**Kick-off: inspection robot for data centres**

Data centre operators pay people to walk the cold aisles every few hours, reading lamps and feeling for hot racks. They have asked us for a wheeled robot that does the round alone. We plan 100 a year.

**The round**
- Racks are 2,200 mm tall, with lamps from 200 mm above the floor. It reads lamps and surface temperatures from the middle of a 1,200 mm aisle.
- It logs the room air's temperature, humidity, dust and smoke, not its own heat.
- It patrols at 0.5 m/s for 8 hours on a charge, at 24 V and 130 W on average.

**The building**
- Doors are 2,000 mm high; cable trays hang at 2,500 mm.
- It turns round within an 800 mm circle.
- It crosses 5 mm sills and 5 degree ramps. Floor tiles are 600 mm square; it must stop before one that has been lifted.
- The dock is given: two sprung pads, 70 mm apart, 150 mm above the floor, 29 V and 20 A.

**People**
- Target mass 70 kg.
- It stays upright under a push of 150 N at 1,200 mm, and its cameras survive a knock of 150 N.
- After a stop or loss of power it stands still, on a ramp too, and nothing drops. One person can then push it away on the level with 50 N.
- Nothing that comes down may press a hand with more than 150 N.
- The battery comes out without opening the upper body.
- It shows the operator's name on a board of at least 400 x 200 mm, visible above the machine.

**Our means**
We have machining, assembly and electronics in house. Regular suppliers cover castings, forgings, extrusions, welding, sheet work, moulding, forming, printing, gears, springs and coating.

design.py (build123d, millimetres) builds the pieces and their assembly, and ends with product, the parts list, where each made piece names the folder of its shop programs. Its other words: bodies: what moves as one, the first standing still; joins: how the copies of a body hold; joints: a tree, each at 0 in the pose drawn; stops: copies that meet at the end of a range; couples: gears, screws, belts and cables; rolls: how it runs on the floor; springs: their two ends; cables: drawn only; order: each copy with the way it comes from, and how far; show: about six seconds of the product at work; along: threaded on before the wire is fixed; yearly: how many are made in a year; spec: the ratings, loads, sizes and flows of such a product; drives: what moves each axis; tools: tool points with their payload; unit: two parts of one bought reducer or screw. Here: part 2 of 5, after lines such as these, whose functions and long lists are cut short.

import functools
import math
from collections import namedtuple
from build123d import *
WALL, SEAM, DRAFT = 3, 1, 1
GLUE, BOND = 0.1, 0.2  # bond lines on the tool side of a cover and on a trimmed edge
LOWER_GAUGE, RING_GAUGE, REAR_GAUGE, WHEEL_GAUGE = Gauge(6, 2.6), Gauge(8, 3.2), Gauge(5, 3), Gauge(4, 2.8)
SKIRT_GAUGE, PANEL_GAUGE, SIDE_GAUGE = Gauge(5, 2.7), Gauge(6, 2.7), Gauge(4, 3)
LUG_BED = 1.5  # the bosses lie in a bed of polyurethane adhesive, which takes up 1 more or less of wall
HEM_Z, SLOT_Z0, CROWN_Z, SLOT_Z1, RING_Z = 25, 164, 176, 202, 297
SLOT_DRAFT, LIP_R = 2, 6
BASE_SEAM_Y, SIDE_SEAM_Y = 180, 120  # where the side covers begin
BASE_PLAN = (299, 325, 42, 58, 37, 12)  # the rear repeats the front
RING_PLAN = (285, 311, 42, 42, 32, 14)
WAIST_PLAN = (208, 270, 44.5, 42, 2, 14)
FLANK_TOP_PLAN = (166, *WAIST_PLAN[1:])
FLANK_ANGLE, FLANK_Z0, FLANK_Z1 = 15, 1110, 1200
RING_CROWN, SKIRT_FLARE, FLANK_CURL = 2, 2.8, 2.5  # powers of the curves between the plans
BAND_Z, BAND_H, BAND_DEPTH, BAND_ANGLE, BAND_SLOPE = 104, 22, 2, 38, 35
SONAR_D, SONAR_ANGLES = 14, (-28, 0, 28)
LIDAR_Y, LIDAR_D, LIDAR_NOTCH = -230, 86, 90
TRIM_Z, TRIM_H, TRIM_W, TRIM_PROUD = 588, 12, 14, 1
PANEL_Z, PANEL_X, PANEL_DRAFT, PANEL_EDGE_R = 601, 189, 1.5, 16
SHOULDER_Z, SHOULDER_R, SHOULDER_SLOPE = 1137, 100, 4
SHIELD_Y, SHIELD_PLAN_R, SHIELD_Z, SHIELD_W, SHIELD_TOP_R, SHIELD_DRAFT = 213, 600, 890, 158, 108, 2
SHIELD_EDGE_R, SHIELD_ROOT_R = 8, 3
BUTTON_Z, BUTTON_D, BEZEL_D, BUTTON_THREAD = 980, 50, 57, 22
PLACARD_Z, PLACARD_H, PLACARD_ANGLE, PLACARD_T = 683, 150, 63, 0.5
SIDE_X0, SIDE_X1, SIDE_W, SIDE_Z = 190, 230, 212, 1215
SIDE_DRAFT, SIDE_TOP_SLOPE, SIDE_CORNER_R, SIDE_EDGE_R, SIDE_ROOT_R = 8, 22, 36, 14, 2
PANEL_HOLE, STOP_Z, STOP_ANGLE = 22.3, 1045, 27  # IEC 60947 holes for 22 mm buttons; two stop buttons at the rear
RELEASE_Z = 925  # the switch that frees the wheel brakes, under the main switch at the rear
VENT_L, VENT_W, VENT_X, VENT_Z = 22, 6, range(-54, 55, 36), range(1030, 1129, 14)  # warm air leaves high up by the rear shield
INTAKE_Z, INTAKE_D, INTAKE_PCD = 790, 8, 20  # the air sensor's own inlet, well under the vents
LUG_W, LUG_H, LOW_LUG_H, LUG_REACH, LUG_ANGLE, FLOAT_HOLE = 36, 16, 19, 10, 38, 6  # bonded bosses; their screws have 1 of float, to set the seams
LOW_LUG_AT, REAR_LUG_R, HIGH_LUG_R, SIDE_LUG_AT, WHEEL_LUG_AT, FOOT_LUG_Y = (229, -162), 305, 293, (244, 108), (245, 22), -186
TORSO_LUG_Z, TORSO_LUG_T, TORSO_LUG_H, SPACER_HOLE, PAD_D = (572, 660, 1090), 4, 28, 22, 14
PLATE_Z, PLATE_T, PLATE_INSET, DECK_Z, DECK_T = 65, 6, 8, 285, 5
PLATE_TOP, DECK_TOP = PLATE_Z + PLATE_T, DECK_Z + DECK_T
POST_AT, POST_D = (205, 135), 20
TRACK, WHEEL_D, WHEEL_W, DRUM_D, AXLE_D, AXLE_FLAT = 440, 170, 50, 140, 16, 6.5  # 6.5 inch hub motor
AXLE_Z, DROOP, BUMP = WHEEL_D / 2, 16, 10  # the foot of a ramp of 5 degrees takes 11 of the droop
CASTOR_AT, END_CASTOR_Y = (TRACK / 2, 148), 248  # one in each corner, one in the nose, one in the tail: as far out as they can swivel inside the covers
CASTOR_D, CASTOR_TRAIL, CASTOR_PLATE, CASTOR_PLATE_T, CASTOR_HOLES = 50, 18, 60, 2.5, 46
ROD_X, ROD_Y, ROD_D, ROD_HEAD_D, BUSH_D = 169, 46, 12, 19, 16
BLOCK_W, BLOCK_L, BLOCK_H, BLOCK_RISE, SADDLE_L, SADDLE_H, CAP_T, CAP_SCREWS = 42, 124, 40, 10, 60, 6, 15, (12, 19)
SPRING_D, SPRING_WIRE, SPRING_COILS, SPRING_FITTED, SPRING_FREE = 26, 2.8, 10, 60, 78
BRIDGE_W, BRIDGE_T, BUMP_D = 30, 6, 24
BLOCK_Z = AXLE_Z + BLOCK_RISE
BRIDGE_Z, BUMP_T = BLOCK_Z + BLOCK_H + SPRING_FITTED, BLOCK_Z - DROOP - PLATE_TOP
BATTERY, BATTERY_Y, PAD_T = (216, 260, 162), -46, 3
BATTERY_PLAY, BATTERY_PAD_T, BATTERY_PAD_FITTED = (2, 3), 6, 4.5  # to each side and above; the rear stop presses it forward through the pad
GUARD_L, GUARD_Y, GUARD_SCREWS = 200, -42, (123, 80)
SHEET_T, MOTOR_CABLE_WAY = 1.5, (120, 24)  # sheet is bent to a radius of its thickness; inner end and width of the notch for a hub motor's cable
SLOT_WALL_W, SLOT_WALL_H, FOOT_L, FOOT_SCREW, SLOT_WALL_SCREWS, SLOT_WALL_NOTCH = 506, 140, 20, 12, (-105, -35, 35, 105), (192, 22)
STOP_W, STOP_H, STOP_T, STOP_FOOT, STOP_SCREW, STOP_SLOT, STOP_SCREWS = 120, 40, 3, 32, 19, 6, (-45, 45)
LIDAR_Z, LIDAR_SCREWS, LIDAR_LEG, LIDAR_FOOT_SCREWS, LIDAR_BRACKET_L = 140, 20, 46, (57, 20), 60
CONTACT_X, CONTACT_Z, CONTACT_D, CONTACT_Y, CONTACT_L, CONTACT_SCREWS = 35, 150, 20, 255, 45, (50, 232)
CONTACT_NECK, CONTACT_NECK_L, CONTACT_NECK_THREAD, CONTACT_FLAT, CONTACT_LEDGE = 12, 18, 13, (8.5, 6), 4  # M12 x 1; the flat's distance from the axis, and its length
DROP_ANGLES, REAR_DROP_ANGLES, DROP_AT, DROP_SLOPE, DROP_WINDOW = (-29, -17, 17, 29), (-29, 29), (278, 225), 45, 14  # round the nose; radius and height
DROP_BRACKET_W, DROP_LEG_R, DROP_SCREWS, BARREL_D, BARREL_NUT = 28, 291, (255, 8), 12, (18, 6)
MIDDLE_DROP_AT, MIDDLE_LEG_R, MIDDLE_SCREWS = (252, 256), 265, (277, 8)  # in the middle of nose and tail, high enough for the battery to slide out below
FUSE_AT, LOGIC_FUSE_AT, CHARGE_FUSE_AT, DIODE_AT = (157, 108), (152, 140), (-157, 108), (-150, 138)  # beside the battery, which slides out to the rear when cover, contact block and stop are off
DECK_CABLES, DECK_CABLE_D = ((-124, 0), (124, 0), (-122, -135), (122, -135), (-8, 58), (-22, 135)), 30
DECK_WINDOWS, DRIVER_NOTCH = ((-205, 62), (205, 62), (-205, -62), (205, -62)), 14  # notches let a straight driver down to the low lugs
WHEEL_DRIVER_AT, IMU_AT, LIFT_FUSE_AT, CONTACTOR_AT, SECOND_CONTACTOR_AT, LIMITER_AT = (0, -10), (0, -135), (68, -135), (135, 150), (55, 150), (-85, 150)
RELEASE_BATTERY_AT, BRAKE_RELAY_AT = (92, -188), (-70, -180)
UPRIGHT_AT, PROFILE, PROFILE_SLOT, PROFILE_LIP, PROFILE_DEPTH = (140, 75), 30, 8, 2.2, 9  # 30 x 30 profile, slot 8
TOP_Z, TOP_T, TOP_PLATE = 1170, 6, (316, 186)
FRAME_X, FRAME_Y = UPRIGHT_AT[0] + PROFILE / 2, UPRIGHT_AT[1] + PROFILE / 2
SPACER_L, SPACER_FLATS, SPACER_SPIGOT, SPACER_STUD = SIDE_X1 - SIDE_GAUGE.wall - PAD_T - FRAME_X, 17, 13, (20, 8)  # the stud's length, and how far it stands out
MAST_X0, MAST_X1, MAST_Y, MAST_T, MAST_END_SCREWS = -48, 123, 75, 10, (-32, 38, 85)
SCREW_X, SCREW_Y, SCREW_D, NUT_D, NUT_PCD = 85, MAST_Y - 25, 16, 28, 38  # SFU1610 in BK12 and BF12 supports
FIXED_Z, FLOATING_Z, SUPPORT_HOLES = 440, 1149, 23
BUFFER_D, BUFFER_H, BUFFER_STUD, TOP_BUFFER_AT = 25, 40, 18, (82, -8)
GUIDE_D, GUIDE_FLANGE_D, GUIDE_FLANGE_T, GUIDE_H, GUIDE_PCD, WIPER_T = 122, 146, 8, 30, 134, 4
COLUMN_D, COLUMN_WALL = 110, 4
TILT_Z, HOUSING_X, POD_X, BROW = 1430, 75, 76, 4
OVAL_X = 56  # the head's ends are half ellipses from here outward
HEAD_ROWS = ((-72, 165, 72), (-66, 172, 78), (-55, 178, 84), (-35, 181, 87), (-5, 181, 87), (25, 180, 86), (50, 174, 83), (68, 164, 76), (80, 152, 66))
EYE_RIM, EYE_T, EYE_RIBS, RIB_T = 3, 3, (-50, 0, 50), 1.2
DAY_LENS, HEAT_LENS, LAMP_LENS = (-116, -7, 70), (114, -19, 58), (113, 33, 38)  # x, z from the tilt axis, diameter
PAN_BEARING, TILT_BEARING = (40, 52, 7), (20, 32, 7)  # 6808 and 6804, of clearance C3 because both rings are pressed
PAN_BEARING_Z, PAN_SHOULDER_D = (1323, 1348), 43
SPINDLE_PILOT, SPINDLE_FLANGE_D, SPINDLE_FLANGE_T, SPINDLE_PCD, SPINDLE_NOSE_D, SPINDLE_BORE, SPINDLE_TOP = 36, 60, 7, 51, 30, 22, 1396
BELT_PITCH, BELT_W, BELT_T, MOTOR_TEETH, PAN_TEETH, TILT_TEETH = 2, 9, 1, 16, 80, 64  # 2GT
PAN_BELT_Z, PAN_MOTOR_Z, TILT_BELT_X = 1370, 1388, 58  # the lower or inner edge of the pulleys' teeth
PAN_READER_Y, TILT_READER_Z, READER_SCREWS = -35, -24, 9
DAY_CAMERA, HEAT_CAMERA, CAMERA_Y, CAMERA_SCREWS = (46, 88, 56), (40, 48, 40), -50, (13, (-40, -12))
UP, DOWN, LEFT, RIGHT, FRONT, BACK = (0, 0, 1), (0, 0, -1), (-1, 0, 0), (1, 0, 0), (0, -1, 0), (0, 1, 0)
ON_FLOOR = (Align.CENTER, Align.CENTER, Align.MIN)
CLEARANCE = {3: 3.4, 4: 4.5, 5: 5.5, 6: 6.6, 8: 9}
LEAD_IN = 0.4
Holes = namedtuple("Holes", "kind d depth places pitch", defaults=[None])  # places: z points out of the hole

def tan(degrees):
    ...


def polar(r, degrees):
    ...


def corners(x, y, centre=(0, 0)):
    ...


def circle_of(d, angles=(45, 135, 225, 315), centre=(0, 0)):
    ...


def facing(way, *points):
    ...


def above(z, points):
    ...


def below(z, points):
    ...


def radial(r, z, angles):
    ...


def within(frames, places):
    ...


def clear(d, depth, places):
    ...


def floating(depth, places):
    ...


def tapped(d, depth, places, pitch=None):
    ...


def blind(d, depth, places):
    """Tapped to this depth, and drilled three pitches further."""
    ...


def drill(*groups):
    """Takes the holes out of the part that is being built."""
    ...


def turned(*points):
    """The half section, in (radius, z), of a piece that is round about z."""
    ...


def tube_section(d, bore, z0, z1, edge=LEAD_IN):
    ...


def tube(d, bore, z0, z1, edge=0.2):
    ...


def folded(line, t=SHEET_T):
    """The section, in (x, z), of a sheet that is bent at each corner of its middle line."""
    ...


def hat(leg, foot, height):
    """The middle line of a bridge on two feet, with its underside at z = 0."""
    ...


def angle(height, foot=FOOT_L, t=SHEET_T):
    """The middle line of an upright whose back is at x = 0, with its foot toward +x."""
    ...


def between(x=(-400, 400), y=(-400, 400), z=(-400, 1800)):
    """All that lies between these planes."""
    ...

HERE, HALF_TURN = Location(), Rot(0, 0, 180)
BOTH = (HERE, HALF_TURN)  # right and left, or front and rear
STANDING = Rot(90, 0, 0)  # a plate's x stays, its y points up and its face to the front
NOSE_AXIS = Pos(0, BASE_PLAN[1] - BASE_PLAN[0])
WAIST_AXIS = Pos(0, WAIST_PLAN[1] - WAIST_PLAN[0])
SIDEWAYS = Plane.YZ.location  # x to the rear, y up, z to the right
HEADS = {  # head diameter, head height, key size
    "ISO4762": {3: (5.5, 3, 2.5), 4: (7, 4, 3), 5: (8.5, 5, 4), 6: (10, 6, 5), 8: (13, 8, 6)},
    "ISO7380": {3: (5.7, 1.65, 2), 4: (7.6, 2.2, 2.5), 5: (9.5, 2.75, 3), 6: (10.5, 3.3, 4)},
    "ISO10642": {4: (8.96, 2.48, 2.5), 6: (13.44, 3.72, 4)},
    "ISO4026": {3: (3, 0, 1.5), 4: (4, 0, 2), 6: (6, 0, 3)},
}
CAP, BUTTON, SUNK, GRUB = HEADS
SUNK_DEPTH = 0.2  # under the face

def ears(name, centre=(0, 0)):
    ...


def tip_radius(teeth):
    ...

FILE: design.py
def make_belt(teeth, centres):
    """Round the large pulley at the origin and the motor's on +x."""
    large, small = tip_radius(teeth), tip_radius(MOTOR_TEETH)
    wrap = math.degrees(math.acos((large - small) / centres))
    with BuildPart() as part:
        with BuildSketch(Plane.XY.offset(0.5)):
            for more, mode in ((BELT_T, Mode.ADD), (0, Mode.SUBTRACT)):
                with BuildLine():
                    a = CenterArc((0, 0), large + more, wrap, 360 - 2 * wrap)
                    b = CenterArc((centres, 0), small + more, -wrap, 2 * wrap)
                    Line(a @ 1, b @ 0)
                    Line(b @ 1, a @ 0)
                make_face(mode=mode)
        extrude(amount=BELT_W, dir=UP)
    return part.part


PAN_MAGNET_Z, PAN_MAGNET_T, PAN_MAGNET_HUB = PAN_BELT_Z + BELT_W + 2, 4, 6
PAN_NUT_Z, PAN_NUT_T = PAN_MAGNET_Z + PAN_MAGNET_HUB, 7


def make_pan_nut():
    with BuildPart() as part:
        add(tube(45, SPINDLE_NOSE_D, 0, PAN_NUT_T))
        with PolarLocations(45 / 2, 4):
            Box(4, 5, 3 * PAN_NUT_T, mode=Mode.SUBTRACT)
    return part.part


def make_pan_magnet():
    """Its hub is centred by the spindle's nose, and clamped under the nut."""
    with BuildPart() as part:
        add(tube(56, SPINDLE_NOSE_D + 0.04, 0, PAN_MAGNET_T))
        add(tube(PAN_SHOULDER_D, SPINDLE_NOSE_D + 0.04, 0, PAN_MAGNET_HUB))
    return part.part


def make_tilt_magnet():
    return tube(34, TILT_BEARING[0] + 0.04, 0, 6)


READER_T = 4


def make_reader(height):
    """The read head of a ring encoder; it looks toward +y."""
    with BuildPart() as part:
        Box(2 * READER_SCREWS + 7, 10, READER_T, align=ON_FLOOR)
        Box(11, 12, height, align=ON_FLOOR)
        drill(clear(3, READER_T, above(READER_T, [(-READER_SCREWS, 0), (READER_SCREWS, 0)])))
    return part.part


def camera_seats(size):
    return below(-size[2] / 2, [(side * CAMERA_SCREWS[0], y) for side in (-1, 1) for y in CAMERA_SCREWS[1]])


def make_camera(size, lens_d):
    """About its optical axis, which points to the front."""
    with BuildPart() as part:
        with Locations((0, CAMERA_Y, 0)):
            Box(*size, align=(Align.CENTER, Align.MIN, Align.CENTER))
        chamfer(part.edges().filter_by(Axis.Y), 3)
        add(STANDING * tube(lens_d, 0, -CAMERA_Y - 1, 14 - CAMERA_Y, 1))
        drill(Holes("through", lens_d - 8, 3, facing(FRONT, (0, CAMERA_Y - 14, 0))), tapped(3, 6, camera_seats(size)))
    return part.part


def make_window(d):
    return tube(d - 2 * GLUE, 0, -EYE_T, 0, 0.5)


def make_lamp():
    with BuildPart() as part:
        add(make_window(LAMP_LENS[2]))
        add(tube(LAMP_LENS[2] - 8, 0, -20, -1, 1))
    return part.part


# ---------------------------------------------------------------- the skin, from which the covers are cut
def plan(sizes, inset=0, z=0):
    """The closed outline of the body at one height."""
    nose, nose_r, bow, hollow_r, hollow, corner_r = sizes
    point, heading, quarter = Vector(0, inset - nose, z), 0, []
    for r, turn in ((nose_r - inset, bow), (-hollow_r - inset, -hollow), (corner_r - inset, 90 - FLANK_ANGLE - bow + hollow), (None, FLANK_ANGLE)):
        r = r or -point.Y / polar(1, turn)[1]
        centre = point + Vector(*polar(r, heading + 90))
        quarter += [centre + Vector(*polar(r, heading - 90 + turn * k / 2)) for k in (1, 2)]
        point, heading = quarter[-1], heading + turn
    right = quarter[1:-2] + quarter[-1:] + [Vector(p.X, -p.Y, z) for p in quarter[-3:0:-1]] + [Vector(0, nose - inset, z)]
    points = right + [Vector(-p.X, -p.Y, z) for p in right] + right[:1]
    return Wire([Edge.make_three_point_arc(*points[k:k + 3]) for k in range(0, len(points) - 1, 2)])


def blend(z0, z1, plan0, plan1, power, inset, rows, past=0):
    """A body that leaves the upright plan0 at z0 and curves to plan1 at z1; past: further rows beyond it."""
    sections, steepest = [], abs((plan1[0] - plan0[0]) / (z1 - z0)) * power
    for k in range(rows + past + 1):
        t = k / rows
        sizes = [a + (b - a) * t ** power for a, b in zip(plan0, plan1)]
        sections.append(plan(sizes, inset * math.hypot(1, steepest * t ** (power - 1)), z0 + (z1 - z0) * t))
    return Solid.make_loft(sections)


def upright(sizes, inset, z0, z1):
    return Solid.extrude(Face(plan(sizes, inset, z0)), (0, 0, z1 - z0))


def on_band(angle, depth=0):
    """A place in the floor of the sonar band, z outward."""
    return NOSE_AXIS * Rot(0, 0, angle) * Pos(0, BAND_DEPTH + depth - BASE_PLAN[1], BAND_Z) * Rot(90, 0, 0)


def band(inset):
    """The sunk band in which the sonars sit."""
    floor, rise = BAND_H / 2 - BAND_DEPTH / tan(BAND_SLOPE) + inset * tan(BAND_SLOPE / 2), BAND_DEPTH + 2
    mouth, r = floor + rise / tan(BAND_SLOPE), BASE_PLAN[1] - BAND_DEPTH - inset
    with BuildPart() as recess:
        with BuildSketch(Plane(NOSE_AXIS * Rot(0, 0, -90 - BAND_ANGLE) * Pos(r, 0, BAND_Z) * Rot(90, 0, 0))):
            Polygon((0, floor), (0, -floor), (rise, -mouth), (rise, mouth), align=None)
        revolve(axis=Axis(NOSE_AXIS.position, (0, 0, 1)), revolution_arc=2 * BAND_ANGLE)
        with Locations(on_band(-BAND_ANGLE, inset - 0.1), on_band(BAND_ANGLE, inset - 0.1)):
            Cone(floor - 0.1, mouth - 0.1, rise, align=(Align.CENTER, Align.CENTER, Align.MIN))
    return recess.part


@functools.cache
def crown(inset):
    return blend(CROWN_Z, RING_Z, BASE_PLAN, RING_PLAN, RING_CROWN, inset, 6, past=1)


@functools.cache
def base_body(inset):
    with BuildPart() as body:
        add(upright(BASE_PLAN, inset, 0, CROWN_Z))
        add(crown(inset))
        add(band(inset), mode=Mode.SUBTRACT)
    return body.part


def slot_plane(z, way, inset):
    """The floor (way 1) or the roof (way -1) of the lidar slot, which opens outward."""
    return Plane((0, -BASE_PLAN[0], z - way * inset), x_dir=(1, 0, 0), z_dir=(0, -tan(SLOT_DRAFT), way))


@functools.cache
def lower_body(inset):
    with BuildPart() as body:
        add(upright(BASE_PLAN, inset, 0, SLOT_Z1))
        split(bisect_by=slot_plane(SLOT_Z0, 1, inset), keep=Keep.BOTTOM)
        fillet(body.faces().sort_by(Axis.Z)[-1].edges(), LIP_R - inset)
        add(band(inset), mode=Mode.SUBTRACT)
    return body.part


@functools.cache
def ring_body(inset):
    with BuildPart() as body:
        add(crown(inset))
        split(bisect_by=slot_plane(SLOT_Z1, -1, inset), keep=Keep.BOTTOM)
        fillet(body.faces().sort_by(Axis.Z)[0].edges(), LIP_R - inset)
    return body.part


@functools.cache
def flare(inset):
    return blend(TRIM_Z, RING_Z, WAIST_PLAN, RING_PLAN, SKIRT_FLARE, inset, 14, past=1)


@functools.cache
def skirt_body(inset):
    with BuildPart() as body:
        add(flare(inset))
        add(upright(WAIST_PLAN, inset, TRIM_Z, TRIM_Z + 2 * TRIM_H))
    return body.part


def barrel(nose, plan_r, top_r, inset):
    """An upright cylinder that rounds over into the sloping top of the shoulders."""
    centre, r = Vector(plan_r - top_r, SHOULDER_Z), top_r - inset
    crest = centre + Vector(*polar(r, 90 - SHOULDER_SLOPE))
    with BuildPart() as body:
        with BuildSketch(Plane.XZ.offset(nose - plan_r)):
            with BuildLine():
                Polyline(crest, (0, crest.Y + crest.X * tan(SHOULDER_SLOPE)), (0, TRIM_Z - TRIM_H), (centre.X + r, TRIM_Z - TRIM_H), centre + Vector(r, 0))
                RadiusArc(centre + Vector(r, 0), crest, -r)
            make_face()
        revolve(axis=Axis((0, plan_r - nose, 0), (0, 0, 1)))
    return body.part


@functools.cache
def panel_body(inset):
    """The front half of the torso with its shield; it runs on a little past the middle."""
    back, front = 30, -SHIELD_Y - 10
    with BuildPart() as torso:
        with BuildSketch():
            wide = [PANEL_X - inset + y * tan(PANEL_DRAFT) for y in (front, back)]
            Polygon((-wide[0], front), (wide[0], front), (wide[1], back), (-wide[1], back), align=None)
        extrude(amount=TILT_Z)
        add(barrel(*WAIST_PLAN[:2], SHOULDER_R, inset), mode=Mode.INTERSECT)
        fillet([e for e in torso.edges() if abs(e.center().X) > PANEL_X - 10 and e.center().Y < back - 1 and e.center().Z > TRIM_Z], PANEL_EDGE_R - inset)
    with BuildPart() as shield:
        for y in (front, back):
            r = SHIELD_W / 2 - inset + (y + SHIELD_Y) * tan(SHIELD_DRAFT)
            with BuildSketch(Plane.XZ.offset(-y)):
                with Locations((0, SHIELD_Z + SHIELD_W / 2)):
                    Circle(r)
                    Rectangle(2 * r, TILT_Z - SHIELD_Z, align=(Align.CENTER, Align.MIN))
        loft(ruled=True)
        add(barrel(SHIELD_Y, SHIELD_PLAN_R, SHIELD_TOP_R, inset), mode=Mode.INTERSECT)
        rim = [e for e in shield.edges() if (p := e @ 0.5).Y < back - 1 and (p.Y < -WAIST_PLAN[0] + 10 or p.Z > SHOULDER_Z) and (abs(p.X) > SHIELD_W / 2 - 10 or p.Z < BUTTON_Z) and e.length > 20]
        fillet(rim, SHIELD_EDGE_R - inset)
    with BuildPart() as body:
        add(torso.part)
        add(shield.part)
        fillet([e for e in body.edges(Select.NEW) if (e @ 0.5).Y < back - 1], SHIELD_ROOT_R + inset)
    return body.part


@functools.cache
def side_body(inset):
    """The right flank with the long raised arm of the side cover."""
    with BuildPart() as arm:
        for x in (SIDE_X0 - 26, SIDE_X1 - inset):
            out = x - SIDE_X0
            top = SIDE_Z - out * tan(SIDE_TOP_SLOPE) - inset * math.hypot(1, tan(SIDE_TOP_SLOPE))
            with BuildSketch(Plane.YZ.offset(x)):
                with Locations((0, RING_Z - 10)):
                    outline = Rectangle(SIDE_W - 2 * (out * tan(SIDE_DRAFT) + inset), top - RING_Z + 10, align=(Align.CENTER, Align.MIN))
                fillet(outline.vertices().group_by(Axis.Y)[-1], SIDE_CORNER_R - inset)
        loft(ruled=True)
        fillet(arm.faces().sort_by(Axis.X)[-1].edges().sort_by(Axis.Z)[1:], SIDE_EDGE_R - inset)
    with BuildPart() as body:
        add(flare(inset))
        add(upright(WAIST_PLAN, inset, TRIM_Z, FLANK_Z0))
        add(blend(FLANK_Z0, FLANK_Z1, WAIST_PLAN, FLANK_TOP_PLAN, FLANK_CURL, inset, 6))
        add(between(x=(SIDE_X0 - 22, 400)), mode=Mode.INTERSECT)
        add(arm.part)
        fillet([e for e in body.edges(Select.NEW) if (p := e @ 0.5).X > SIDE_X0 - 20 and p.Z > RING_Z], SIDE_ROOT_R + inset)
    return body.part


def oval(y, half_w, half_h):
    """One section of the head: two half ellipses and the straight between them."""
    with BuildSketch(Plane.XZ.offset(-y)) as section:
        with BuildLine():
            for side in (1, -1):
                EllipticalCenterArc((side * OVAL_X, 0), half_w - OVAL_X, half_h, start_angle=-90 * side, arc_size=180)
                Line((OVAL_X, side * half_h), (-OVAL_X, side * half_h))
        make_face()
    return section.sketch


@functools.cache
def head_body(inset):
    """The whole head about its tilt axis."""
    rows, sections = HEAD_ROWS, []
    for k, (y, half_w, half_h) in enumerate(rows):
        a, b = rows[max(k - 1, 0)], rows[min(k + 1, len(rows) - 1)]
        normal = Vector(a[2] - b[2], b[0] - a[0]).normalized() * inset
        sections.append(oval(y - normal.X, half_w - normal.Y, half_h - normal.Y))
    with BuildPart() as body:
        loft(sections)
    return body.part


def cover(body, room, gauge):
    """The wall of a body, within a room."""
    with BuildPart() as shell:
        add(body(0) & room)
        add(body(gauge.wall), mode=Mode.SUBTRACT)
    return shell.part


LOWER_ROOM = between(y=(-400, -BASE_SEAM_Y - SEAM), z=(HEM_Z, RING_Z))
WHEEL_COVER_ROOM = between(x=(SIDE_X1, 400), y=(-BASE_SEAM_Y, BASE_SEAM_Y), z=(HEM_Z, RING_Z))
SKIRT_ROOM = between(y=(-400, -SIDE_SEAM_Y - SEAM), z=(RING_Z + SEAM, TRIM_Z))
PANEL_ROOM = between(y=(-400, -SEAM / 2), z=(PANEL_Z, TILT_Z))
SIDE_ROOM = between(x=(SIDE_X0, 400), y=(-SIDE_SEAM_Y, SIDE_SEAM_Y), z=(RING_Z + SEAM, TILT_Z))
SONARS = [on_band(a) for a in SONAR_ANGLES]
SONAR_HOLES = Holes("through", SONAR_D + 0.2, 2 * WALL, [on_band(a, -1) for a in SONAR_ANGLES])
CONTACT_HOLES = Holes("through", CONTACT_D + 2, 5 * WALL, facing(FRONT, *[(x, -BASE_PLAN[0] - 1, CONTACT_Z) for x in (-CONTACT_X, CONTACT_X)]))
DOCK_HOLE = Holes("through", DROP_WINDOW, 2 * WALL, facing(FRONT, (0, -BASE_PLAN[0] - 1, CONTACT_Z)))
DROP_SEAT = Pos(DROP_AT[0], 0, DROP_AT[1]) * Rot(0, DROP_SLOPE - 90, 0)  # on its bracket; the beam leaves along -z
DROP_BRACKETS, REAR_DROP_BRACKETS = [[NOSE_AXIS * Rot(0, 0, a - 90) for a in angles] for angles in (DROP_ANGLES, REAR_DROP_ANGLES)]
DROP_WINDOWS, REAR_DROP_WINDOWS = [Holes("through", DROP_WINDOW, 30, within(brackets, [DROP_SEAT * Pos(0, 0, -reach) * Rot(180, 0, 0)]))
                                   for brackets, reach in ((DROP_BRACKETS, 46), (REAR_DROP_BRACKETS, 76))]  # in the roof of the lidar slot and in the rear
MIDDLE_DROP_SEAT, MIDDLE_BRACKET = Pos(MIDDLE_DROP_AT[0], 0, MIDDLE_DROP_AT[1]) * Rot(0, DROP_SLOPE - 90, 0), NOSE_AXIS * Rot(0, 0, -90)
MIDDLE_WINDOW, REAR_MIDDLE_WINDOW = [Holes("through", DROP_WINDOW, 30, [MIDDLE_BRACKET * MIDDLE_DROP_SEAT * Pos(0, 0, -reach) * Rot(180, 0, 0)]) for reach in (90, 113)]
SHIELD_SEAT = Pos(0, -SHIELD_Y, BUTTON_Z) * STANDING
RELEASE_SEAT = Pos(0, -SHIELD_Y, RELEASE_Z) * STANDING
STOP_SEATS = [WAIST_AXIS * p for p in radial(WAIST_PLAN[1], STOP_Z, (270 - STOP_ANGLE, 270 + STOP_ANGLE))]
SPACER_HOLES = Holes("through", SPACER_HOLE, 4 * WALL, [p for z in TORSO_LUG_Z[1:] for way in (LEFT, RIGHT) for p in facing(way, (way[0] * (PANEL_X + 1), -UPRIGHT_AT[1], z))])
FRONT_PANEL_HOLES = [SPACER_HOLES, Holes("through", PANEL_HOLE, 3 * WALL, [SHIELD_SEAT * Pos(0, 0, 1)])]
INTAKE = facing(FRONT, *[(x, -WAIST_PLAN[0] - 1, z) for x, z in [(0, INTAKE_Z), *circle_of(INTAKE_PCD, range(0, 360, 60), (0, INTAKE_Z))]])
REAR_PANEL_HOLES = [SPACER_HOLES, Holes("through", PANEL_HOLE, 3 * WALL, [p * Pos(0, 0, 1) for p in (SHIELD_SEAT, *STOP_SEATS, RELEASE_SEAT)]), Holes("through", INTAKE_D, 2 * WALL, INTAKE)]
SIDE_SCREWS = facing(RIGHT, *[(SIDE_X1, y, z) for z in TORSO_LUG_Z for y in (-UPRIGHT_AT[1], UPRIGHT_AT[1])])
SIDE_COVER_HOLES = clear(4, 2 * WALL, SIDE_SCREWS)
COLUMN_HOLE = Holes("through", COLUMN_D + 4.2, SHOULDER_R / 2, [Pos(0, 0, SHOULDER_Z + 1.2 * SHOULDER_R)])


def make_lower_cover():
    with BuildPart() as part:
        add(cover(lower_body, LOWER_ROOM, LOWER_GAUGE))
        with BuildSketch(Plane.XY.offset(SLOT_Z0 - 2 * WALL)):
            SlotCenterPoint((0, LIDAR_Y / 2), (0, LIDAR_Y), LIDAR_NOTCH)
        extrude(amount=5 * WALL, mode=Mode.SUBTRACT)
        drill(SONAR_HOLES)
    return part.part


def make_base_ring():
    with BuildPart() as part:
        add(cover(ring_body, LOWER_ROOM, RING_GAUGE))
        drill(DROP_WINDOWS, MIDDLE_WINDOW)
    return part.part


def on_nose(*angles):
    return [NOSE_AXIS * Rot(0, 0, a) * NOSE_AXIS.inverse() for a in angles]


def on_crown(z):
    """A place in the middle of the nose, z outward."""
    t, fall = max(z - CROWN_Z, 0) / (RING_Z - CROWN_Z), BASE_PLAN[0] - RING_PLAN[0]
    return facing((0, CROWN_Z - RING_Z, RING_CROWN * fall * t ** (RING_CROWN - 1)), (0, fall * t ** RING_CROWN - BASE_PLAN[0], z))[0]


LOW_FACE, HIGH_FACE = on_crown(PLATE_TOP + LUG_H / 2), on_crown(DECK_Z - LUG_H / 2)
REAR_COVER_SEATS = [turn * face for face in (LOW_FACE, HIGH_FACE) for turn in on_nose(-LUG_ANGLE, LUG_ANGLE)]
REAR_COVER_HOLES = clear(4, 2 * WALL, within(REAR_COVER_SEATS, [Pos(0, 0, 1) * Rot(0, 0, 90)]))


def make_rear_base_cover():  # comes off by itself, for battery and fuses
    with BuildPart() as part:
        add(cover(base_body, LOWER_ROOM, REAR_GAUGE))
        drill(SONAR_HOLES, CONTACT_HOLES, DOCK_HOLE, REAR_DROP_WINDOWS, REAR_MIDDLE_WINDOW, REAR_COVER_HOLES)
    return part.part


@functools.cache
def make_wheel_cover():
    with BuildPart() as part:
        add(cover(base_body, WHEEL_COVER_ROOM, WHEEL_GAUGE))
    return part.part


@functools.cache
def make_skirt():
    with BuildPart() as part:
        add(cover(skirt_body, SKIRT_ROOM, SKIRT_GAUGE))
    return part.part


@functools.cache
def make_trim():
    with BuildPart() as part:
        with BuildSketch():
            add(Face(plan(WAIST_PLAN, -TRIM_PROUD)))
            add(Face(plan(WAIST_PLAN, TRIM_W - TRIM_PROUD)), mode=Mode.SUBTRACT)
            with Locations((0, -SIDE_SEAM_Y - SEAM)):
                Rectangle(2 * SIDE_X1, SIDE_X1, align=(Align.CENTER, Align.MAX), mode=Mode.INTERSECT)
        extrude(amount=TRIM_H, dir=UP)
    return part.part


@functools.cache
def panel_shell():
    """Front and rear panel come off one tool."""
    with BuildPart() as part:
        add(cover(panel_body, PANEL_ROOM, PANEL_GAUGE))
        drill(COLUMN_HOLE)
    return part.part


def make_front_panel():
    with BuildPart() as part:
        add(panel_shell())
        drill(*FRONT_PANEL_HOLES)
    return part.part


def make_rear_panel():
    with BuildPart() as part:
        add(panel_shell())
        with BuildSketch(Plane.XZ.offset(SIDE_SEAM_Y)):
            with Locations(*[(x, z) for x in VENT_X for z in VENT_Z]):
                SlotCenterToCenter(VENT_L, VENT_W)
        extrude(amount=SHIELD_Y, mode=Mode.SUBTRACT)
        drill(*REAR_PANEL_HOLES)
    return part.part


@functools.cache
def make_side_cover():
    with BuildPart() as part:
        add(cover(side_body, SIDE_ROOM, SIDE_GAUGE))
        drill(SIDE_COVER_HOLES)
    return part.part


PLACARD_R = WAIST_PLAN[1] + GLUE


def make_placard():
    with BuildPart() as part:
        with BuildSketch(Plane(Rot(0, 0, -90 - PLACARD_ANGLE / 2) * STANDING)):
            with Locations((PLACARD_R, 0)):
                Rectangle(PLACARD_T, PLACARD_H, align=Align.MIN)
        revolve(axis=Axis.Z, revolution_arc=PLACARD_ANGLE)
    return part.part


# ---------------------------------------------------------------- bosses that carry the covers, all
# Each cover lies face down in a nest, whose pins hold the bosses by their screw holes while the adhesive sets: their places follow the tool side, whatever the wall.
INSERT_L = {3: 4, 4: 6}
LOW_LUG_TOP = PLATE_TOP + LOW_LUG_H


def lug_block(screws, z, height=LUG_H):
    """From behind its screws out to the front or the right."""
    (x0, y0), y1, levels = screws[0], screws[-1][1], (z, z + height)
    return between((x0 - LUG_REACH, 400), (y0 - LUG_W / 2, y1 + LUG_W / 2), levels) if x0 else between((-LUG_W / 2, LUG_W / 2), (-400, y0 + LUG_REACH), levels)


def lug(room, screws, z, bore=5, height=LUG_H):
    """A block that follows the cover's inside, bored through for its inserts or screws."""
    with BuildPart() as part:
        add(lug_block(screws, z, height))
        add(room, mode=Mode.INTERSECT)
        drill(Holes("through", bore, height, above(z + height, screws)))
    return part.part


REAR_LUG_SCREW, HIGH_LUG_SCREW = [[(0, NOSE_AXIS.position.Y - r)] for r in (REAR_LUG_R, HIGH_LUG_R)]
WHEEL_LUG_SCREWS = [(WHEEL_LUG_AT[0], side * WHEEL_LUG_AT[1]) for side in (-1, 1)]
HIGH_LUGS = within(BOTH, on_nose(-LUG_ANGLE, LUG_ANGLE))
REAR_LOW_LUGS = HIGH_LUGS[2:]
LOW_LUGS = [Pos(0, 0, PLATE_TOP + LOW_LUG_TOP) * Rot(0, 180, 0), HERE]
SIDE_LUGS = within(BOTH, (HERE, Pos(0, 0, PLATE_TOP + LOW_LUG_TOP) * Rot(180, 0, 0)))
# The low bosses of the covers are screwed down from above; those that stay on the frame go on with the posts.
LOW_SEATS = above(LOW_LUG_TOP, [(side * LOW_LUG_AT[0], LOW_LUG_AT[1]) for side in (-1, 1)]) + within(BOTH, above(LOW_LUG_TOP, [(SIDE_LUG_AT[0], side * SIDE_LUG_AT[1]) for side in (1, -1)]))
REAR_LOW_SEATS = within(REAR_LOW_LUGS, below(PLATE_TOP, REAR_LUG_SCREW))
HIGH_SEATS = within(HIGH_LUGS, above(DECK_Z, HIGH_LUG_SCREW)) + within(BOTH, above(DECK_Z, WHEEL_LUG_SCREWS))
TORSO_LUGS = [end * Pos(0, 0, z) * side for end in BOTH for z in TORSO_LUG_Z for side in (HERE, Rot(0, 180, 0))]
FOOT_LUG_T = 6
LOW_LUG_BLOCK = between(x=(SLOT_WALL_NOTCH[0] + 4, 400), y=(-400, -BASE_SEAM_Y - 2 * SEAM), z=(PLATE_TOP, LOW_LUG_TOP))


def base_wall(inset):
    return upright(BASE_PLAN, inset, 0, SLOT_Z0)


@functools.cache
def make_low_lug():
    """Fills the lower cover's corner; its tail reaches back through the slot wall."""
    x, y = LOW_LUG_AT
    with BuildPart() as part:
        add(LOW_LUG_BLOCK)
        add(between(x=(x - LUG_REACH, x + LUG_REACH), y=(-400, y + LUG_REACH), z=(PLATE_TOP, LOW_LUG_TOP)))
        add(base_wall(LOWER_GAUGE.wall + LUG_BED), mode=Mode.INTERSECT)
        drill(floating(LOW_LUG_H, above(LOW_LUG_TOP, [LOW_LUG_AT])))
    return part.part


@functools.cache
def make_side_lug():
    return lug(base_wall(WHEEL_GAUGE.wall + LUG_BED), [SIDE_LUG_AT], PLATE_TOP, FLOAT_HOLE, LOW_LUG_H)


@functools.cache
def make_high_lug():
    return lug(crown(RING_GAUGE.wall + LUG_BED), HIGH_LUG_SCREW, DECK_Z - LUG_H)


def rear_lug(face, screws, z):
    """Stays on the frame; the cover lies on a rubber pad against its face."""
    seat = face * Pos(0, 0, -REAR_GAUGE.wall - PAD_T)
    with BuildPart() as part:
        add(lug(seat * between(z=(-LUG_W, 0)), screws, z))
        drill(Holes("through", 5, INSERT_L[4] + 2, [seat]))
    return part.part


@functools.cache
def make_rear_low_lug():
    return rear_lug(LOW_FACE, REAR_LUG_SCREW, PLATE_TOP)


@functools.cache
def make_rear_high_lug():
    return rear_lug(HIGH_FACE, HIGH_LUG_SCREW, DECK_Z - LUG_H)


@functools.cache
def make_wheel_lug():
    return lug(crown(WHEEL_GAUGE.wall + LUG_BED), WHEEL_LUG_SCREWS, DECK_Z - LUG_H)


def foot_lug_block():
    nose = -RING_PLAN[0] + PLATE_INSET + LUG_REACH
    with BuildPart() as block:
        with BuildSketch(Plane.YZ):
            Polygon((nose, DECK_TOP), (FOOT_LUG_Y + LUG_REACH, DECK_TOP), (FOOT_LUG_Y + LUG_REACH, DECK_TOP + FOOT_LUG_T), (nose + 2 * LUG_REACH, DECK_TOP + FOOT_LUG_T),
                    (nose + 2 * LUG_REACH, DECK_TOP + 2 * LUG_H), (-RING_PLAN[0], DECK_TOP + 2 * LUG_H), (-RING_PLAN[0], RING_Z + 3 * SEAM), (nose, RING_Z + 3 * SEAM), align=None)
        extrude(amount=LUG_W / 2, both=True)
    return block.part


@functools.cache
def make_foot_lug():
    with BuildPart() as part:
        add(foot_lug_block())
        add(flare(SKIRT_GAUGE.wall + LUG_BED), mode=Mode.INTERSECT)
        drill(floating(FOOT_LUG_T, above(DECK_TOP + FOOT_LUG_T, [(0, FOOT_LUG_Y)])))
    return part.part


TORSO_LUG_X, TORSO_LUG_INSET = FRAME_X - 30, PANEL_GAUGE.wall + LUG_BED


def round_waist(inset):
    return WAIST_AXIS * Solid.make_cylinder(WAIST_PLAN[1] - inset, 4 * TORSO_LUG_H, Plane.XY.offset(-2 * TORSO_LUG_H))


def torso_lug_block(inset=TORSO_LUG_INSET):
    """Drafted along x; its front follows the inside of skirt and panel."""
    with BuildPart() as block:
        for x in (TORSO_LUG_X, FRAME_X + TORSO_LUG_T):
            grow = (FRAME_X - x) * tan(DRAFT)
            with BuildSketch(Plane.YZ.offset(x)):
                with Locations((TORSO_LUG_H / 2 - UPRIGHT_AT[1] + 3 * grow, 0)):
                    Rectangle(WAIST_PLAN[0], TORSO_LUG_H + 2 * grow, align=(Align.MAX, Align.CENTER))
        loft(ruled=True)
        add(round_waist(inset), mode=Mode.INTERSECT)
    return block.part


def torso_lug_hollow():
    """What lies inside the lug's two legs, and on past their flanks."""
    with BuildPart() as hollow:
        add(round_waist(TORSO_LUG_INSET + TORSO_LUG_T) & between(x=(0, FRAME_X), y=(-400, 0)))
        fillet(hollow.edges().filter_by(Axis.Z).group_by(Axis.X)[-1].sort_by(Axis.Y)[0], TORSO_LUG_T / 2)
    return hollow.part


@functools.cache
def make_torso_lug():
    with BuildPart() as part:
        add(torso_lug_block())
        add(torso_lug_hollow(), mode=Mode.SUBTRACT)
        with BuildSketch(Plane.YZ.offset(FRAME_X)):
            with Locations((-UPRIGHT_AT[1], 0)):
                Circle((SPACER_SPIGOT + 1.5) / 2)
        extrude(amount=TORSO_LUG_T, taper=DRAFT, mode=Mode.SUBTRACT)
    return part.part


def adhesive_bed(block, body, gauge):
    """What fills the gap between a boss and its cover."""
    with BuildPart() as part:
        add(block & body(gauge.wall))
        add(body(gauge.wall + LUG_BED), mode=Mode.SUBTRACT)
    return part.part


@functools.cache
def make_low_lug_bed():
    return adhesive_bed(LOW_LUG_BLOCK, base_wall, LOWER_GAUGE)


@functools.cache
def make_side_lug_bed():
    return adhesive_bed(lug_block([SIDE_LUG_AT], PLATE_TOP, LOW_LUG_H), base_wall, WHEEL_GAUGE)


@functools.cache
def make_high_lug_bed():
    return adhesive_bed(lug_block(HIGH_LUG_SCREW, DECK_Z - LUG_H), crown, RING_GAUGE)


@functools.cache
def make_wheel_lug_bed():
    return adhesive_bed(lug_block(WHEEL_LUG_SCREWS, DECK_Z - LUG_H), crown, WHEEL_GAUGE)


@functools.cache
def make_foot_lug_bed():
    return adhesive_bed(foot_lug_block(), flare, SKIRT_GAUGE)


@functools.cache
def make_torso_lug_bed():
    return adhesive_bed(torso_lug_block(0), round_waist, PANEL_GAUGE)


SPACER_THREADS = [blind(6, 14, below(0, [(0, 0)])), blind(4, 10, above(SPACER_L, [(0, 0)]))]


@functools.cache
def make_spacer():
    """Its spigot passes through the torso lug, so that the stud draws it against the upright, metal on metal."""
    with BuildPart() as part:
        with BuildSketch(Plane.XY.offset(TORSO_LUG_T)):
            RegularPolygon(SPACER_FLATS / 2, 6, major_radius=False)
        extrude(amount=SPACER_L - TORSO_LUG_T)
        Cylinder(SPACER_SPIGOT / 2, TORSO_LUG_T, align=ON_FLOOR)
        drill(*SPACER_THREADS)
    return part.part


# ---------------------------------------------------------------- base frame, all
CASTORS = above(0, corners(*CASTOR_AT) + [(0, -END_CASTOR_Y), (0, END_CASTOR_Y)])
CASTOR_SEATS = within(CASTORS, below(PLATE_Z, corners(CASTOR_HOLES / 2, CASTOR_HOLES / 2)))
RODS = [(side * ROD_X, side * y) for side in (1, -1) for y in (-ROD_Y, ROD_Y)]
MID_POSTS = [(ROD_X, 0), (-ROD_X, 0)]

WHEELS = [side * Pos(TRACK / 2, 0, AXLE_Z) * SIDEWAYS for side in BOTH]
GUARD = Pos(0, GUARD_Y, PLATE_TOP)
SLOT_WALL = Pos(0, BATTERY_Y - BATTERY[1] / 2, PLATE_TOP) * Rot(0, 0, -90)
BATTERY_STOP = Pos(0, BATTERY_Y + BATTERY[1] / 2 + BATTERY_PAD_FITTED, PLATE_TOP) * Rot(0, 0, 90)
LIDAR_BRACKET = Pos(0, LIDAR_Y, PLATE_TOP)
GUARD_H = BATTERY[2] + BATTERY_PLAY[1] + SHEET_T
GUARD_LINE = hat(BATTERY[0] / 2 + BATTERY_PLAY[0] + SHEET_T / 2, GUARD_SCREWS[0] + 9, GUARD_H)
LIDAR_LINE = hat(LIDAR_LEG, LIDAR_FOOT_SCREWS[0] + 8, LIDAR_Z - PLATE_TOP)
SLOT_WALL_LINE, STOP_LINE = angle(SLOT_WALL_H), angle(STOP_H, STOP_FOOT, STOP_T)
GUARD_FEET, LIDAR_FEET = above(SHEET_T, corners(*GUARD_SCREWS)), above(SHEET_T, corners(*LIDAR_FOOT_SCREWS))
SLOT_WALL_FEET, STOP_FEET = above(SHEET_T, [(FOOT_SCREW, y) for y in SLOT_WALL_SCREWS]), above(STOP_T, [(STOP_SCREW, y) for y in STOP_SCREWS])
BRACKET_FEET, BATTERY_STOP_SEATS = within([GUARD], GUARD_FEET) + within([SLOT_WALL], SLOT_WALL_FEET) + within([LIDAR_BRACKET], LIDAR_FEET), within([BATTERY_STOP], STOP_FEET)
CONTACT_FEET, CONTACT_BLOCK_T = [(side * CONTACT_SCREWS[0], CONTACT_SCREWS[1]) for side in (-1, 1)], 8
SLOT_WALL_CABLE_Z, SLOT_WALL_CABLE_D = 40, 24
SLOT_WALL_WAYS = facing(RIGHT, (SHEET_T, DECK_CABLES[3][0], SLOT_WALL_CABLE_Z))

BASE_UNITS = {"Fuse holder": FUSE_AT, "Logic fuse": LOGIC_FUSE_AT, "Charge fuse": CHARGE_FUSE_AT, "Charge diode": DIODE_AT}
BASE_EARS = [p for name, at in BASE_UNITS.items() for p in ears(name, at)]


def on_plate(z, places):
    return above(z, [(p.position.X, p.position.Y) for p in places])


POST_SEATS, POST_SUNK_D = below(PLATE_Z, corners(*POST_AT)), HEADS[SUNK][6][0] + 2 * SUNK_DEPTH  # countersunk, since the castors' plates lie over them
BASE_PLATE_HOLES = [
    tapped(6, PLATE_T, on_plate(PLATE_TOP, CASTOR_SEATS)), tapped(5, PLATE_T, on_plate(PLATE_TOP, BRACKET_FEET + BATTERY_STOP_SEATS) + above(PLATE_TOP, CONTACT_FEET)),
    tapped(4, PLATE_T, above(PLATE_TOP, BASE_EARS) + on_plate(PLATE_TOP, LOW_SEATS)),
    Holes("countersunk", CLEARANCE[6], PLATE_T, POST_SEATS), clear(6, PLATE_T, above(PLATE_TOP, RODS)), clear(4, PLATE_T, on_plate(PLATE_TOP, REAR_LOW_SEATS)),
]


def motor_cable_ways():
    """The cable leaves the axle's end, and sinks with it."""
    inner, width = MOTOR_CABLE_WAY
    with BuildSketch() as ways:
        with Locations(*MID_POSTS):
            RectangleRounded(2 * (ROD_X - inner), width, 6)
    return ways.sketch


def make_base_plate():
    with BuildPart() as part:
        with BuildSketch(Plane.XY.offset(PLATE_Z)):
            add(Face(plan(BASE_PLAN, PLATE_INSET)))
            with Locations((TRACK / 2, 0), (-TRACK / 2, 0)):
                RectangleRounded(WHEEL_W + 12, WHEEL_D + 12, 8, mode=Mode.SUBTRACT)
            with Locations((ROD_X + 6, 0), (-ROD_X - 6, 0)):
                RectangleRounded(BLOCK_W + 20, SADDLE_L + 6, 4, mode=Mode.SUBTRACT)
            add(motor_cable_ways(), mode=Mode.SUBTRACT)
        extrude(amount=PLATE_T, dir=UP)
        drill(*BASE_PLATE_HOLES)
        with Locations(*POST_SEATS):
            CounterSinkHole(CLEARANCE[6] / 2, POST_SUNK_D / 2, PLATE_T, 90)
    return part.part


POST_THREAD = 18


def make_post(length):
    with BuildPart() as part:
        revolve(tube_section(POST_D, 0, 0, length), Axis.Z)
        drill(blind(6, POST_THREAD, above(length, [(0, 0)]) + below(0, [(0, 0)])))
    return part.part


@functools.cache
def make_corner_post():
    return make_post(DECK_Z - PLATE_TOP)


@functools.cache
def make_mid_post():
    return make_post(DECK_Z - BRIDGE_Z - BRIDGE_T)


ROD_L, ROD_STEP = BRIDGE_Z - PLATE_TOP, BLOCK_Z + BLOCK_H + BUMP - PLATE_TOP
ROD_FIT = ROD_D - 0.05


@functools.cache
def make_guide_rod():
    """The step ends the wheel's upward travel, and the thick end guides the spring."""
    r, head = ROD_FIT / 2, ROD_HEAD_D / 2
    with BuildPart() as part:
        revolve(turned((0, 0), (r - LEAD_IN, 0), (r, LEAD_IN), (r, ROD_STEP), (head - LEAD_IN, ROD_STEP), (head, ROD_STEP + LEAD_IN), (head, ROD_L - LEAD_IN), (head - LEAD_IN, ROD_L), (0, ROD_L)), Axis.Z)
        drill(blind(6, POST_THREAD, above(ROD_L, [(0, 0)]) + below(0, [(0, 0)])))
    return part.part


CAP_THREAD = 14


@functools.cache
def make_axle_block():
    """About the axle, which lies along x; its flat stands a little out of the saddle, for the cap to press on."""
    with BuildPart() as part:
        with BuildSketch(Plane.XY.offset(BLOCK_RISE)):
            RectangleRounded(BLOCK_W, BLOCK_L, 6)
        extrude(amount=BLOCK_H)
        with Locations((0, 0, -SADDLE_H)):
            Box(BLOCK_W, SADDLE_L, SADDLE_H + BLOCK_RISE, align=ON_FLOOR)
        with BuildSketch(Plane.YZ):
            SlotCenterPoint((0, -AXLE_D), (0, 0), AXLE_D)
        extrude(amount=BLOCK_W, both=True, mode=Mode.SUBTRACT)
        with Locations(*above(BLOCK_RISE + BLOCK_H, [(0, -ROD_Y), (0, ROD_Y)])):
            CounterSinkHole(BUSH_D / 2, BUSH_D / 2 + LEAD_IN, counter_sink_angle=90)
        drill(blind(6, CAP_THREAD, below(-SADDLE_H, corners(*CAP_SCREWS))))
    return part.part


CAP_HOLES = clear(6, CAP_T, above(CAP_T, corners(*CAP_SCREWS)))


@functools.cache
def make_axle_cap():
    with BuildPart() as part:
        with BuildSketch():
            RectangleRounded(BLOCK_W, SADDLE_L - 2, 3)
        extrude(amount=CAP_T)
        drill(CAP_HOLES)
    return part.part


@functools.cache
def make_spring_bridge():
    with BuildPart() as part:
        with BuildSketch():
            SlotCenterToCenter(2 * ROD_Y, BRIDGE_W, rotation=90)
        extrude(amount=BRIDGE_T)
        drill(clear(6, BRIDGE_T, above(BRIDGE_T, [(0, y) for y in (-ROD_Y, 0, ROD_Y)])))
    return part.part


def flat_ring(d, bore, thickness):
    with BuildPart() as part:
        with BuildSketch():
            Circle(d / 2)
            Circle(bore / 2, mode=Mode.SUBTRACT)
        extrude(amount=thickness)
    return part.part


@functools.cache
def make_spring():
    return flat_ring(SPRING_D, SPRING_D - 2 * SPRING_WIRE, SPRING_FITTED)


@functools.cache
def make_bump_ring():
    return flat_ring(BUMP_D, ROD_D, BUMP_T)


@functools.cache
def make_cover_pad():
    return flat_ring(PAD_D, CLEARANCE[4], PAD_T)


def make_battery_guard():
    with BuildPart() as part:
        extrude(folded(GUARD_LINE), amount=GUARD_L / 2, both=True)
        with BuildSketch(Plane.YZ):
            with Locations((0, GUARD_H / 2)), GridLocations(GUARD_L / 4, 1, 3, 1):
                SlotOverall(GUARD_H / 2, 24, rotation=90)
        extrude(amount=BATTERY[0], both=True, mode=Mode.SUBTRACT)
        extrude(Pos(0, -GUARD_Y) * motor_cable_ways(), amount=SHEET_T, mode=Mode.SUBTRACT)
        drill(clear(5, SHEET_T, GUARD_FEET))
    return part.part


def make_battery_pad():
    with BuildPart() as part:
        with BuildSketch():
            RectangleRounded(STOP_W - 10, STOP_H - 12, 4)
        extrude(amount=BATTERY_PAD_T)
    return part.part


def make_slot_wall():
    """Closes the back of the lidar slot, and is the battery's front stop."""
    with BuildPart() as part:
        extrude(folded(SLOT_WALL_LINE), amount=SLOT_WALL_W / 2, both=True)
        reach, height = SLOT_WALL_NOTCH
        for y in ((reach, 400), (-400, -reach)):  # for the low lugs
            add(between(y=y, z=(0, height)), mode=Mode.SUBTRACT)
        drill(clear(5, SHEET_T, SLOT_WALL_FEET), Holes("through", SLOT_WALL_CABLE_D, SHEET_T, SLOT_WALL_WAYS))
    return part.part


def make_battery_stop():
    """Its slots take up the length of the battery at hand."""
    with BuildPart() as part:
        extrude(folded(STOP_LINE, STOP_T), amount=STOP_W / 2, both=True)
        with BuildSketch():
            with Locations(*[(STOP_SCREW, y) for y in STOP_SCREWS]):
                SlotCenterToCenter(STOP_SLOT, CLEARANCE[5])
        extrude(amount=STOP_T, mode=Mode.SUBTRACT)
    return part.part


DROP_FLAP = [(DROP_AT[0] + out, DROP_AT[1] + out / tan(DROP_SLOPE)) for out in (DROP_LEG_R - DROP_AT[0], -10)]
DROP_LINE = [(DROP_SCREWS[0] - 8, DECK_Z - SHEET_T / 2), (DROP_LEG_R, DECK_Z - SHEET_T / 2), *DROP_FLAP]
DROP_FEET = below(DECK_Z - SHEET_T, [(DROP_SCREWS[0], side * DROP_SCREWS[1]) for side in (-1, 1)])
ALL_DROP_BRACKETS = DROP_BRACKETS + within([HALF_TURN], REAR_DROP_BRACKETS)
MIDDLE_FLAP = [(MIDDLE_DROP_AT[0] + out, MIDDLE_DROP_AT[1] + out / tan(DROP_SLOPE)) for out in (MIDDLE_LEG_R - MIDDLE_DROP_AT[0], -10)]
MIDDLE_LINE = [(MIDDLE_SCREWS[0] + 8, DECK_Z - SHEET_T / 2), (MIDDLE_LEG_R, DECK_Z - SHEET_T / 2), *MIDDLE_FLAP]
MIDDLE_FEET = below(DECK_Z - SHEET_T, [(MIDDLE_SCREWS[0], side * MIDDLE_SCREWS[1]) for side in (-1, 1)])
MIDDLE_BRACKETS = within(BOTH, [MIDDLE_BRACKET])
DROP_BRACKET_SEATS = within(ALL_DROP_BRACKETS, DROP_FEET) + within(MIDDLE_BRACKETS, MIDDLE_FEET)


@functools.cache
def make_drop_bracket():
    """About the axis of the nose, reaching along +x."""
    with BuildPart() as part:
        extrude(folded(DROP_LINE), amount=DROP_BRACKET_W / 2, both=True)
        drill(clear(4, SHEET_T, DROP_FEET), Holes("through", BARREL_D + 0.5, 2 * SHEET_T, [DROP_SEAT * Pos(0, 0, SHEET_T)]))
    return part.part


@functools.cache
def make_middle_bracket():
    """Its foot points outward, so that the sensor can go in from behind."""
    with BuildPart() as part:
        extrude(folded(MIDDLE_LINE), amount=DROP_BRACKET_W / 2, both=True)
        drill(clear(4, SHEET_T, MIDDLE_FEET), Holes("through", BARREL_D + 0.5, 2 * SHEET_T, [MIDDLE_DROP_SEAT * Pos(0, 0, SHEET_T)]))
    return part.part


def make_lidar_bracket():
    with BuildPart() as part:
        extrude(folded(LIDAR_LINE), amount=LIDAR_BRACKET_L / 2, both=True)
        top = LIDAR_Z - PLATE_TOP
        drill(clear(5, SHEET_T, LIDAR_FEET), clear(3, SHEET_T, above(top, corners(LIDAR_SCREWS, LIDAR_SCREWS))), Holes("through", 20, SHEET_T, [Pos(0, 0, top)]))
    return part.part


CONTACT_SEATS = facing(FRONT, *[(x, CONTACT_Y - CONTACT_BLOCK_T, CONTACT_Z) for x in (-CONTACT_X, CONTACT_X)])
DOCK_SEAT = facing(FRONT, (0, CONTACT_Y - CONTACT_BLOCK_T, CONTACT_Z))[0]


def make_contact_block():
    """Carries the charging contacts and the dock's receiver; the rear sonars and their leads stay behind it, with the cover."""
    half, top = CONTACT_SCREWS[0] + 10, CONTACT_Z + CONTACT_D
    with BuildPart() as part:
        add(between(x=(-half, half), y=(CONTACT_SCREWS[1] - 12, CONTACT_Y), z=(PLATE_TOP, PLATE_TOP + CONTACT_BLOCK_T)))
        add(between(x=(-half, half), y=(CONTACT_Y - CONTACT_BLOCK_T, CONTACT_Y), z=(PLATE_TOP, top)))
        with BuildSketch(Plane.YZ.offset(CONTACT_X / 2 - 2.5), Plane.YZ.offset(-CONTACT_X / 2 - 2.5)):
            Polygon((CONTACT_SCREWS[1] - 12, PLATE_TOP), (CONTACT_Y, PLATE_TOP), (CONTACT_Y, top), (CONTACT_Y - CONTACT_BLOCK_T, top), align=None)
        extrude(amount=5)
        with Locations(*[(x, CONTACT_Y, CONTACT_Z - CONTACT_FLAT[0] - 0.3) for x in (-CONTACT_X, CONTACT_X)]):  # ledges under the contacts' flats
            Box(CONTACT_D, CONTACT_LEDGE, 2 * CONTACT_LEDGE, align=(Align.CENTER, Align.MIN, Align.MAX))
        drill(Holes("through", BARREL_D + 0.5, CONTACT_BLOCK_T, [DOCK_SEAT]), Holes("through", CONTACT_NECK + 0.5, CONTACT_BLOCK_T, CONTACT_SEATS),
              clear(5, CONTACT_BLOCK_T, above(PLATE_TOP + CONTACT_BLOCK_T, CONTACT_FEET)))
    return part.part


CONTACT_THREAD = 17


@functools.cache
def make_contact():
    """A nut and a wave washer on its threaded neck hold it in the block. The neck ends 3.5 beyond the nut, and there a screw clamps the lead's eye, metal on metal."""
    r, neck = CONTACT_D / 2, CONTACT_NECK / 2
    with BuildPart() as part:
        revolve(turned((0, -CONTACT_NECK_L), (neck - 2 * LEAD_IN, -CONTACT_NECK_L), (neck, 2 * LEAD_IN - CONTACT_NECK_L), (neck, 0), (r - LEAD_IN, 0), (r, LEAD_IN),
                       (r, CONTACT_L - 1), (r - 1, CONTACT_L), (0, CONTACT_L)), Axis.Z)
        add(between(y=(CONTACT_FLAT[0], r + 1), z=(-1, CONTACT_FLAT[1])), mode=Mode.SUBTRACT)
        drill(blind(5, CONTACT_THREAD, below(-CONTACT_NECK_L, [(0, 0)])))
    return part.part


DECK_UNITS = {"Wheel driver": WHEEL_DRIVER_AT, "Inertial unit": IMU_AT, "Lift fuse": LIFT_FUSE_AT, "Contactor": CONTACTOR_AT, "Second contactor": SECOND_CONTACTOR_AT, "Inrush limiter": LIMITER_AT,
              "Release battery": RELEASE_BATTERY_AT, "Brake relay": BRAKE_RELAY_AT}
DECK_EARS = [p for name, at in DECK_UNITS.items() for p in ears(name, at)]
MAST_ENDS = [(x, MAST_Y + MAST_T / 2) for x in MAST_END_SCREWS]
DECK_HOLES = [
    tapped(4, DECK_T, above(DECK_TOP, DECK_EARS + [(0, FOOT_LUG_Y), (0, -FOOT_LUG_Y)]) + on_plate(DECK_TOP, DROP_BRACKET_SEATS)), floating(DECK_T, on_plate(DECK_TOP, HIGH_SEATS)),
    clear(6, DECK_T, above(DECK_TOP, corners(*POST_AT) + MID_POSTS + MAST_ENDS)), clear(8, DECK_T, above(DECK_TOP, corners(*UPRIGHT_AT))),
]


def make_deck():
    with BuildPart() as part:
        with BuildSketch(Plane.XY.offset(DECK_Z)):
            add(Face(plan(RING_PLAN, PLATE_INSET)))
            with Locations(*DECK_CABLES):
                Circle(DECK_CABLE_D / 2, mode=Mode.SUBTRACT)
            with Locations(*DECK_WINDOWS):
                RectangleRounded(44, 80, 10, mode=Mode.SUBTRACT)
            for x, y, _ in [seat.position for seat in LOW_SEATS]:
                with Locations((x + math.copysign(DRIVER_NOTCH, x), y)):
                    SlotCenterToCenter(2 * DRIVER_NOTCH, DRIVER_NOTCH, mode=Mode.SUBTRACT)
        extrude(amount=DECK_T, dir=UP)
        drill(*DECK_HOLES)
    return part.part


UPRIGHT_L, UPRIGHT_CORE, UPRIGHT_THREAD = TOP_Z - DECK_TOP, 6.8, 22


def upright_outline():
    half, lip, neck = PROFILE / 2, PROFILE / 2 - PROFILE_LIP, PROFILE_SLOT / 2
    slot = [(half - PROFILE_DEPTH, 4.6), (9.6, 8.2), (lip, 8.2), (lip, neck), (half, neck), (half, half - 1.5), (half - 0.4, half - 0.4)]
    side = [(x, -y) for x, y in slot[-2::-1]] + slot
    return [p for x, y in ((1, 0), (0, 1), (-1, 0), (0, -1)) for p in [(u * x - v * y, u * y + v * x) for u, v in side]]


UPRIGHT_HOLES = tapped(8, UPRIGHT_THREAD, above(UPRIGHT_L, [(0, 0)]) + below(0, [(0, 0)]))


@functools.cache
def make_upright():
    with BuildPart() as part:
        with BuildSketch():
            Polygon(*upright_outline(), align=None)
            Circle(UPRIGHT_CORE / 2, mode=Mode.SUBTRACT)
        extrude(amount=UPRIGHT_L)
        drill(UPRIGHT_HOLES)
    return part.part


TOP_TOP = TOP_Z + TOP_T
TOP_PLATE_HOLES = [
    tapped(4, TOP_T, above(TOP_TOP, circle_of(GUIDE_PCD))), tapped(6, TOP_T, above(TOP_TOP, [TOP_BUFFER_AT])),
    clear(6, TOP_T, above(TOP_TOP, MAST_ENDS)), clear(8, TOP_T, above(TOP_TOP, corners(*UPRIGHT_AT))),
]


def make_top_plate():
    with BuildPart() as part:
        with BuildSketch(Plane.XY.offset(TOP_Z)):
            RectangleRounded(*TOP_PLATE, 10)
            Circle(GUIDE_D / 2 + 0.3, mode=Mode.SUBTRACT)
            with Locations((-UPRIGHT_AT[0] + 25, 0)):
                RectangleRounded(50, 100, 10, mode=Mode.SUBTRACT)
        extrude(amount=TOP_T)
        drill(*TOP_PLATE_HOLES)
    return part.part


GUIDE_BORE = COLUMN_D + 3  # the rail alone guides the column; the ring carries the wiper, and takes a blow on the head
GUIDE_HOLES = clear(4, GUIDE_FLANGE_T, above(TOP_T + GUIDE_FLANGE_T, circle_of(GUIDE_PCD)))


def make_guide_ring():
    bore, r, flange, seat = GUIDE_BORE / 2, GUIDE_D / 2, GUIDE_FLANGE_D / 2, TOP_T + GUIDE_FLANGE_T
    with BuildPart() as part:
        revolve(turned((bore, 0), (r - LEAD_IN, 0), (r, LEAD_IN), (r, TOP_T), (flange, TOP_T), (flange, seat), (r, seat), (r, GUIDE_H), (bore + 1, GUIDE_H), (bore, GUIDE_H - 1)), Axis.Z)
        drill(GUIDE_HOLES)
    return part.part


def make_wiper():
    return flat_ring(GUIDE_D, COLUMN_D, WIPER_T)


MAST = Pos(0, MAST_Y + MAST_T) * STANDING
FIXED_SUPPORT, FLOATING_SUPPORT = Pos(SCREW_X, SCREW_Y, FIXED_Z), Pos(SCREW_X, SCREW_Y, FLOATING_Z)
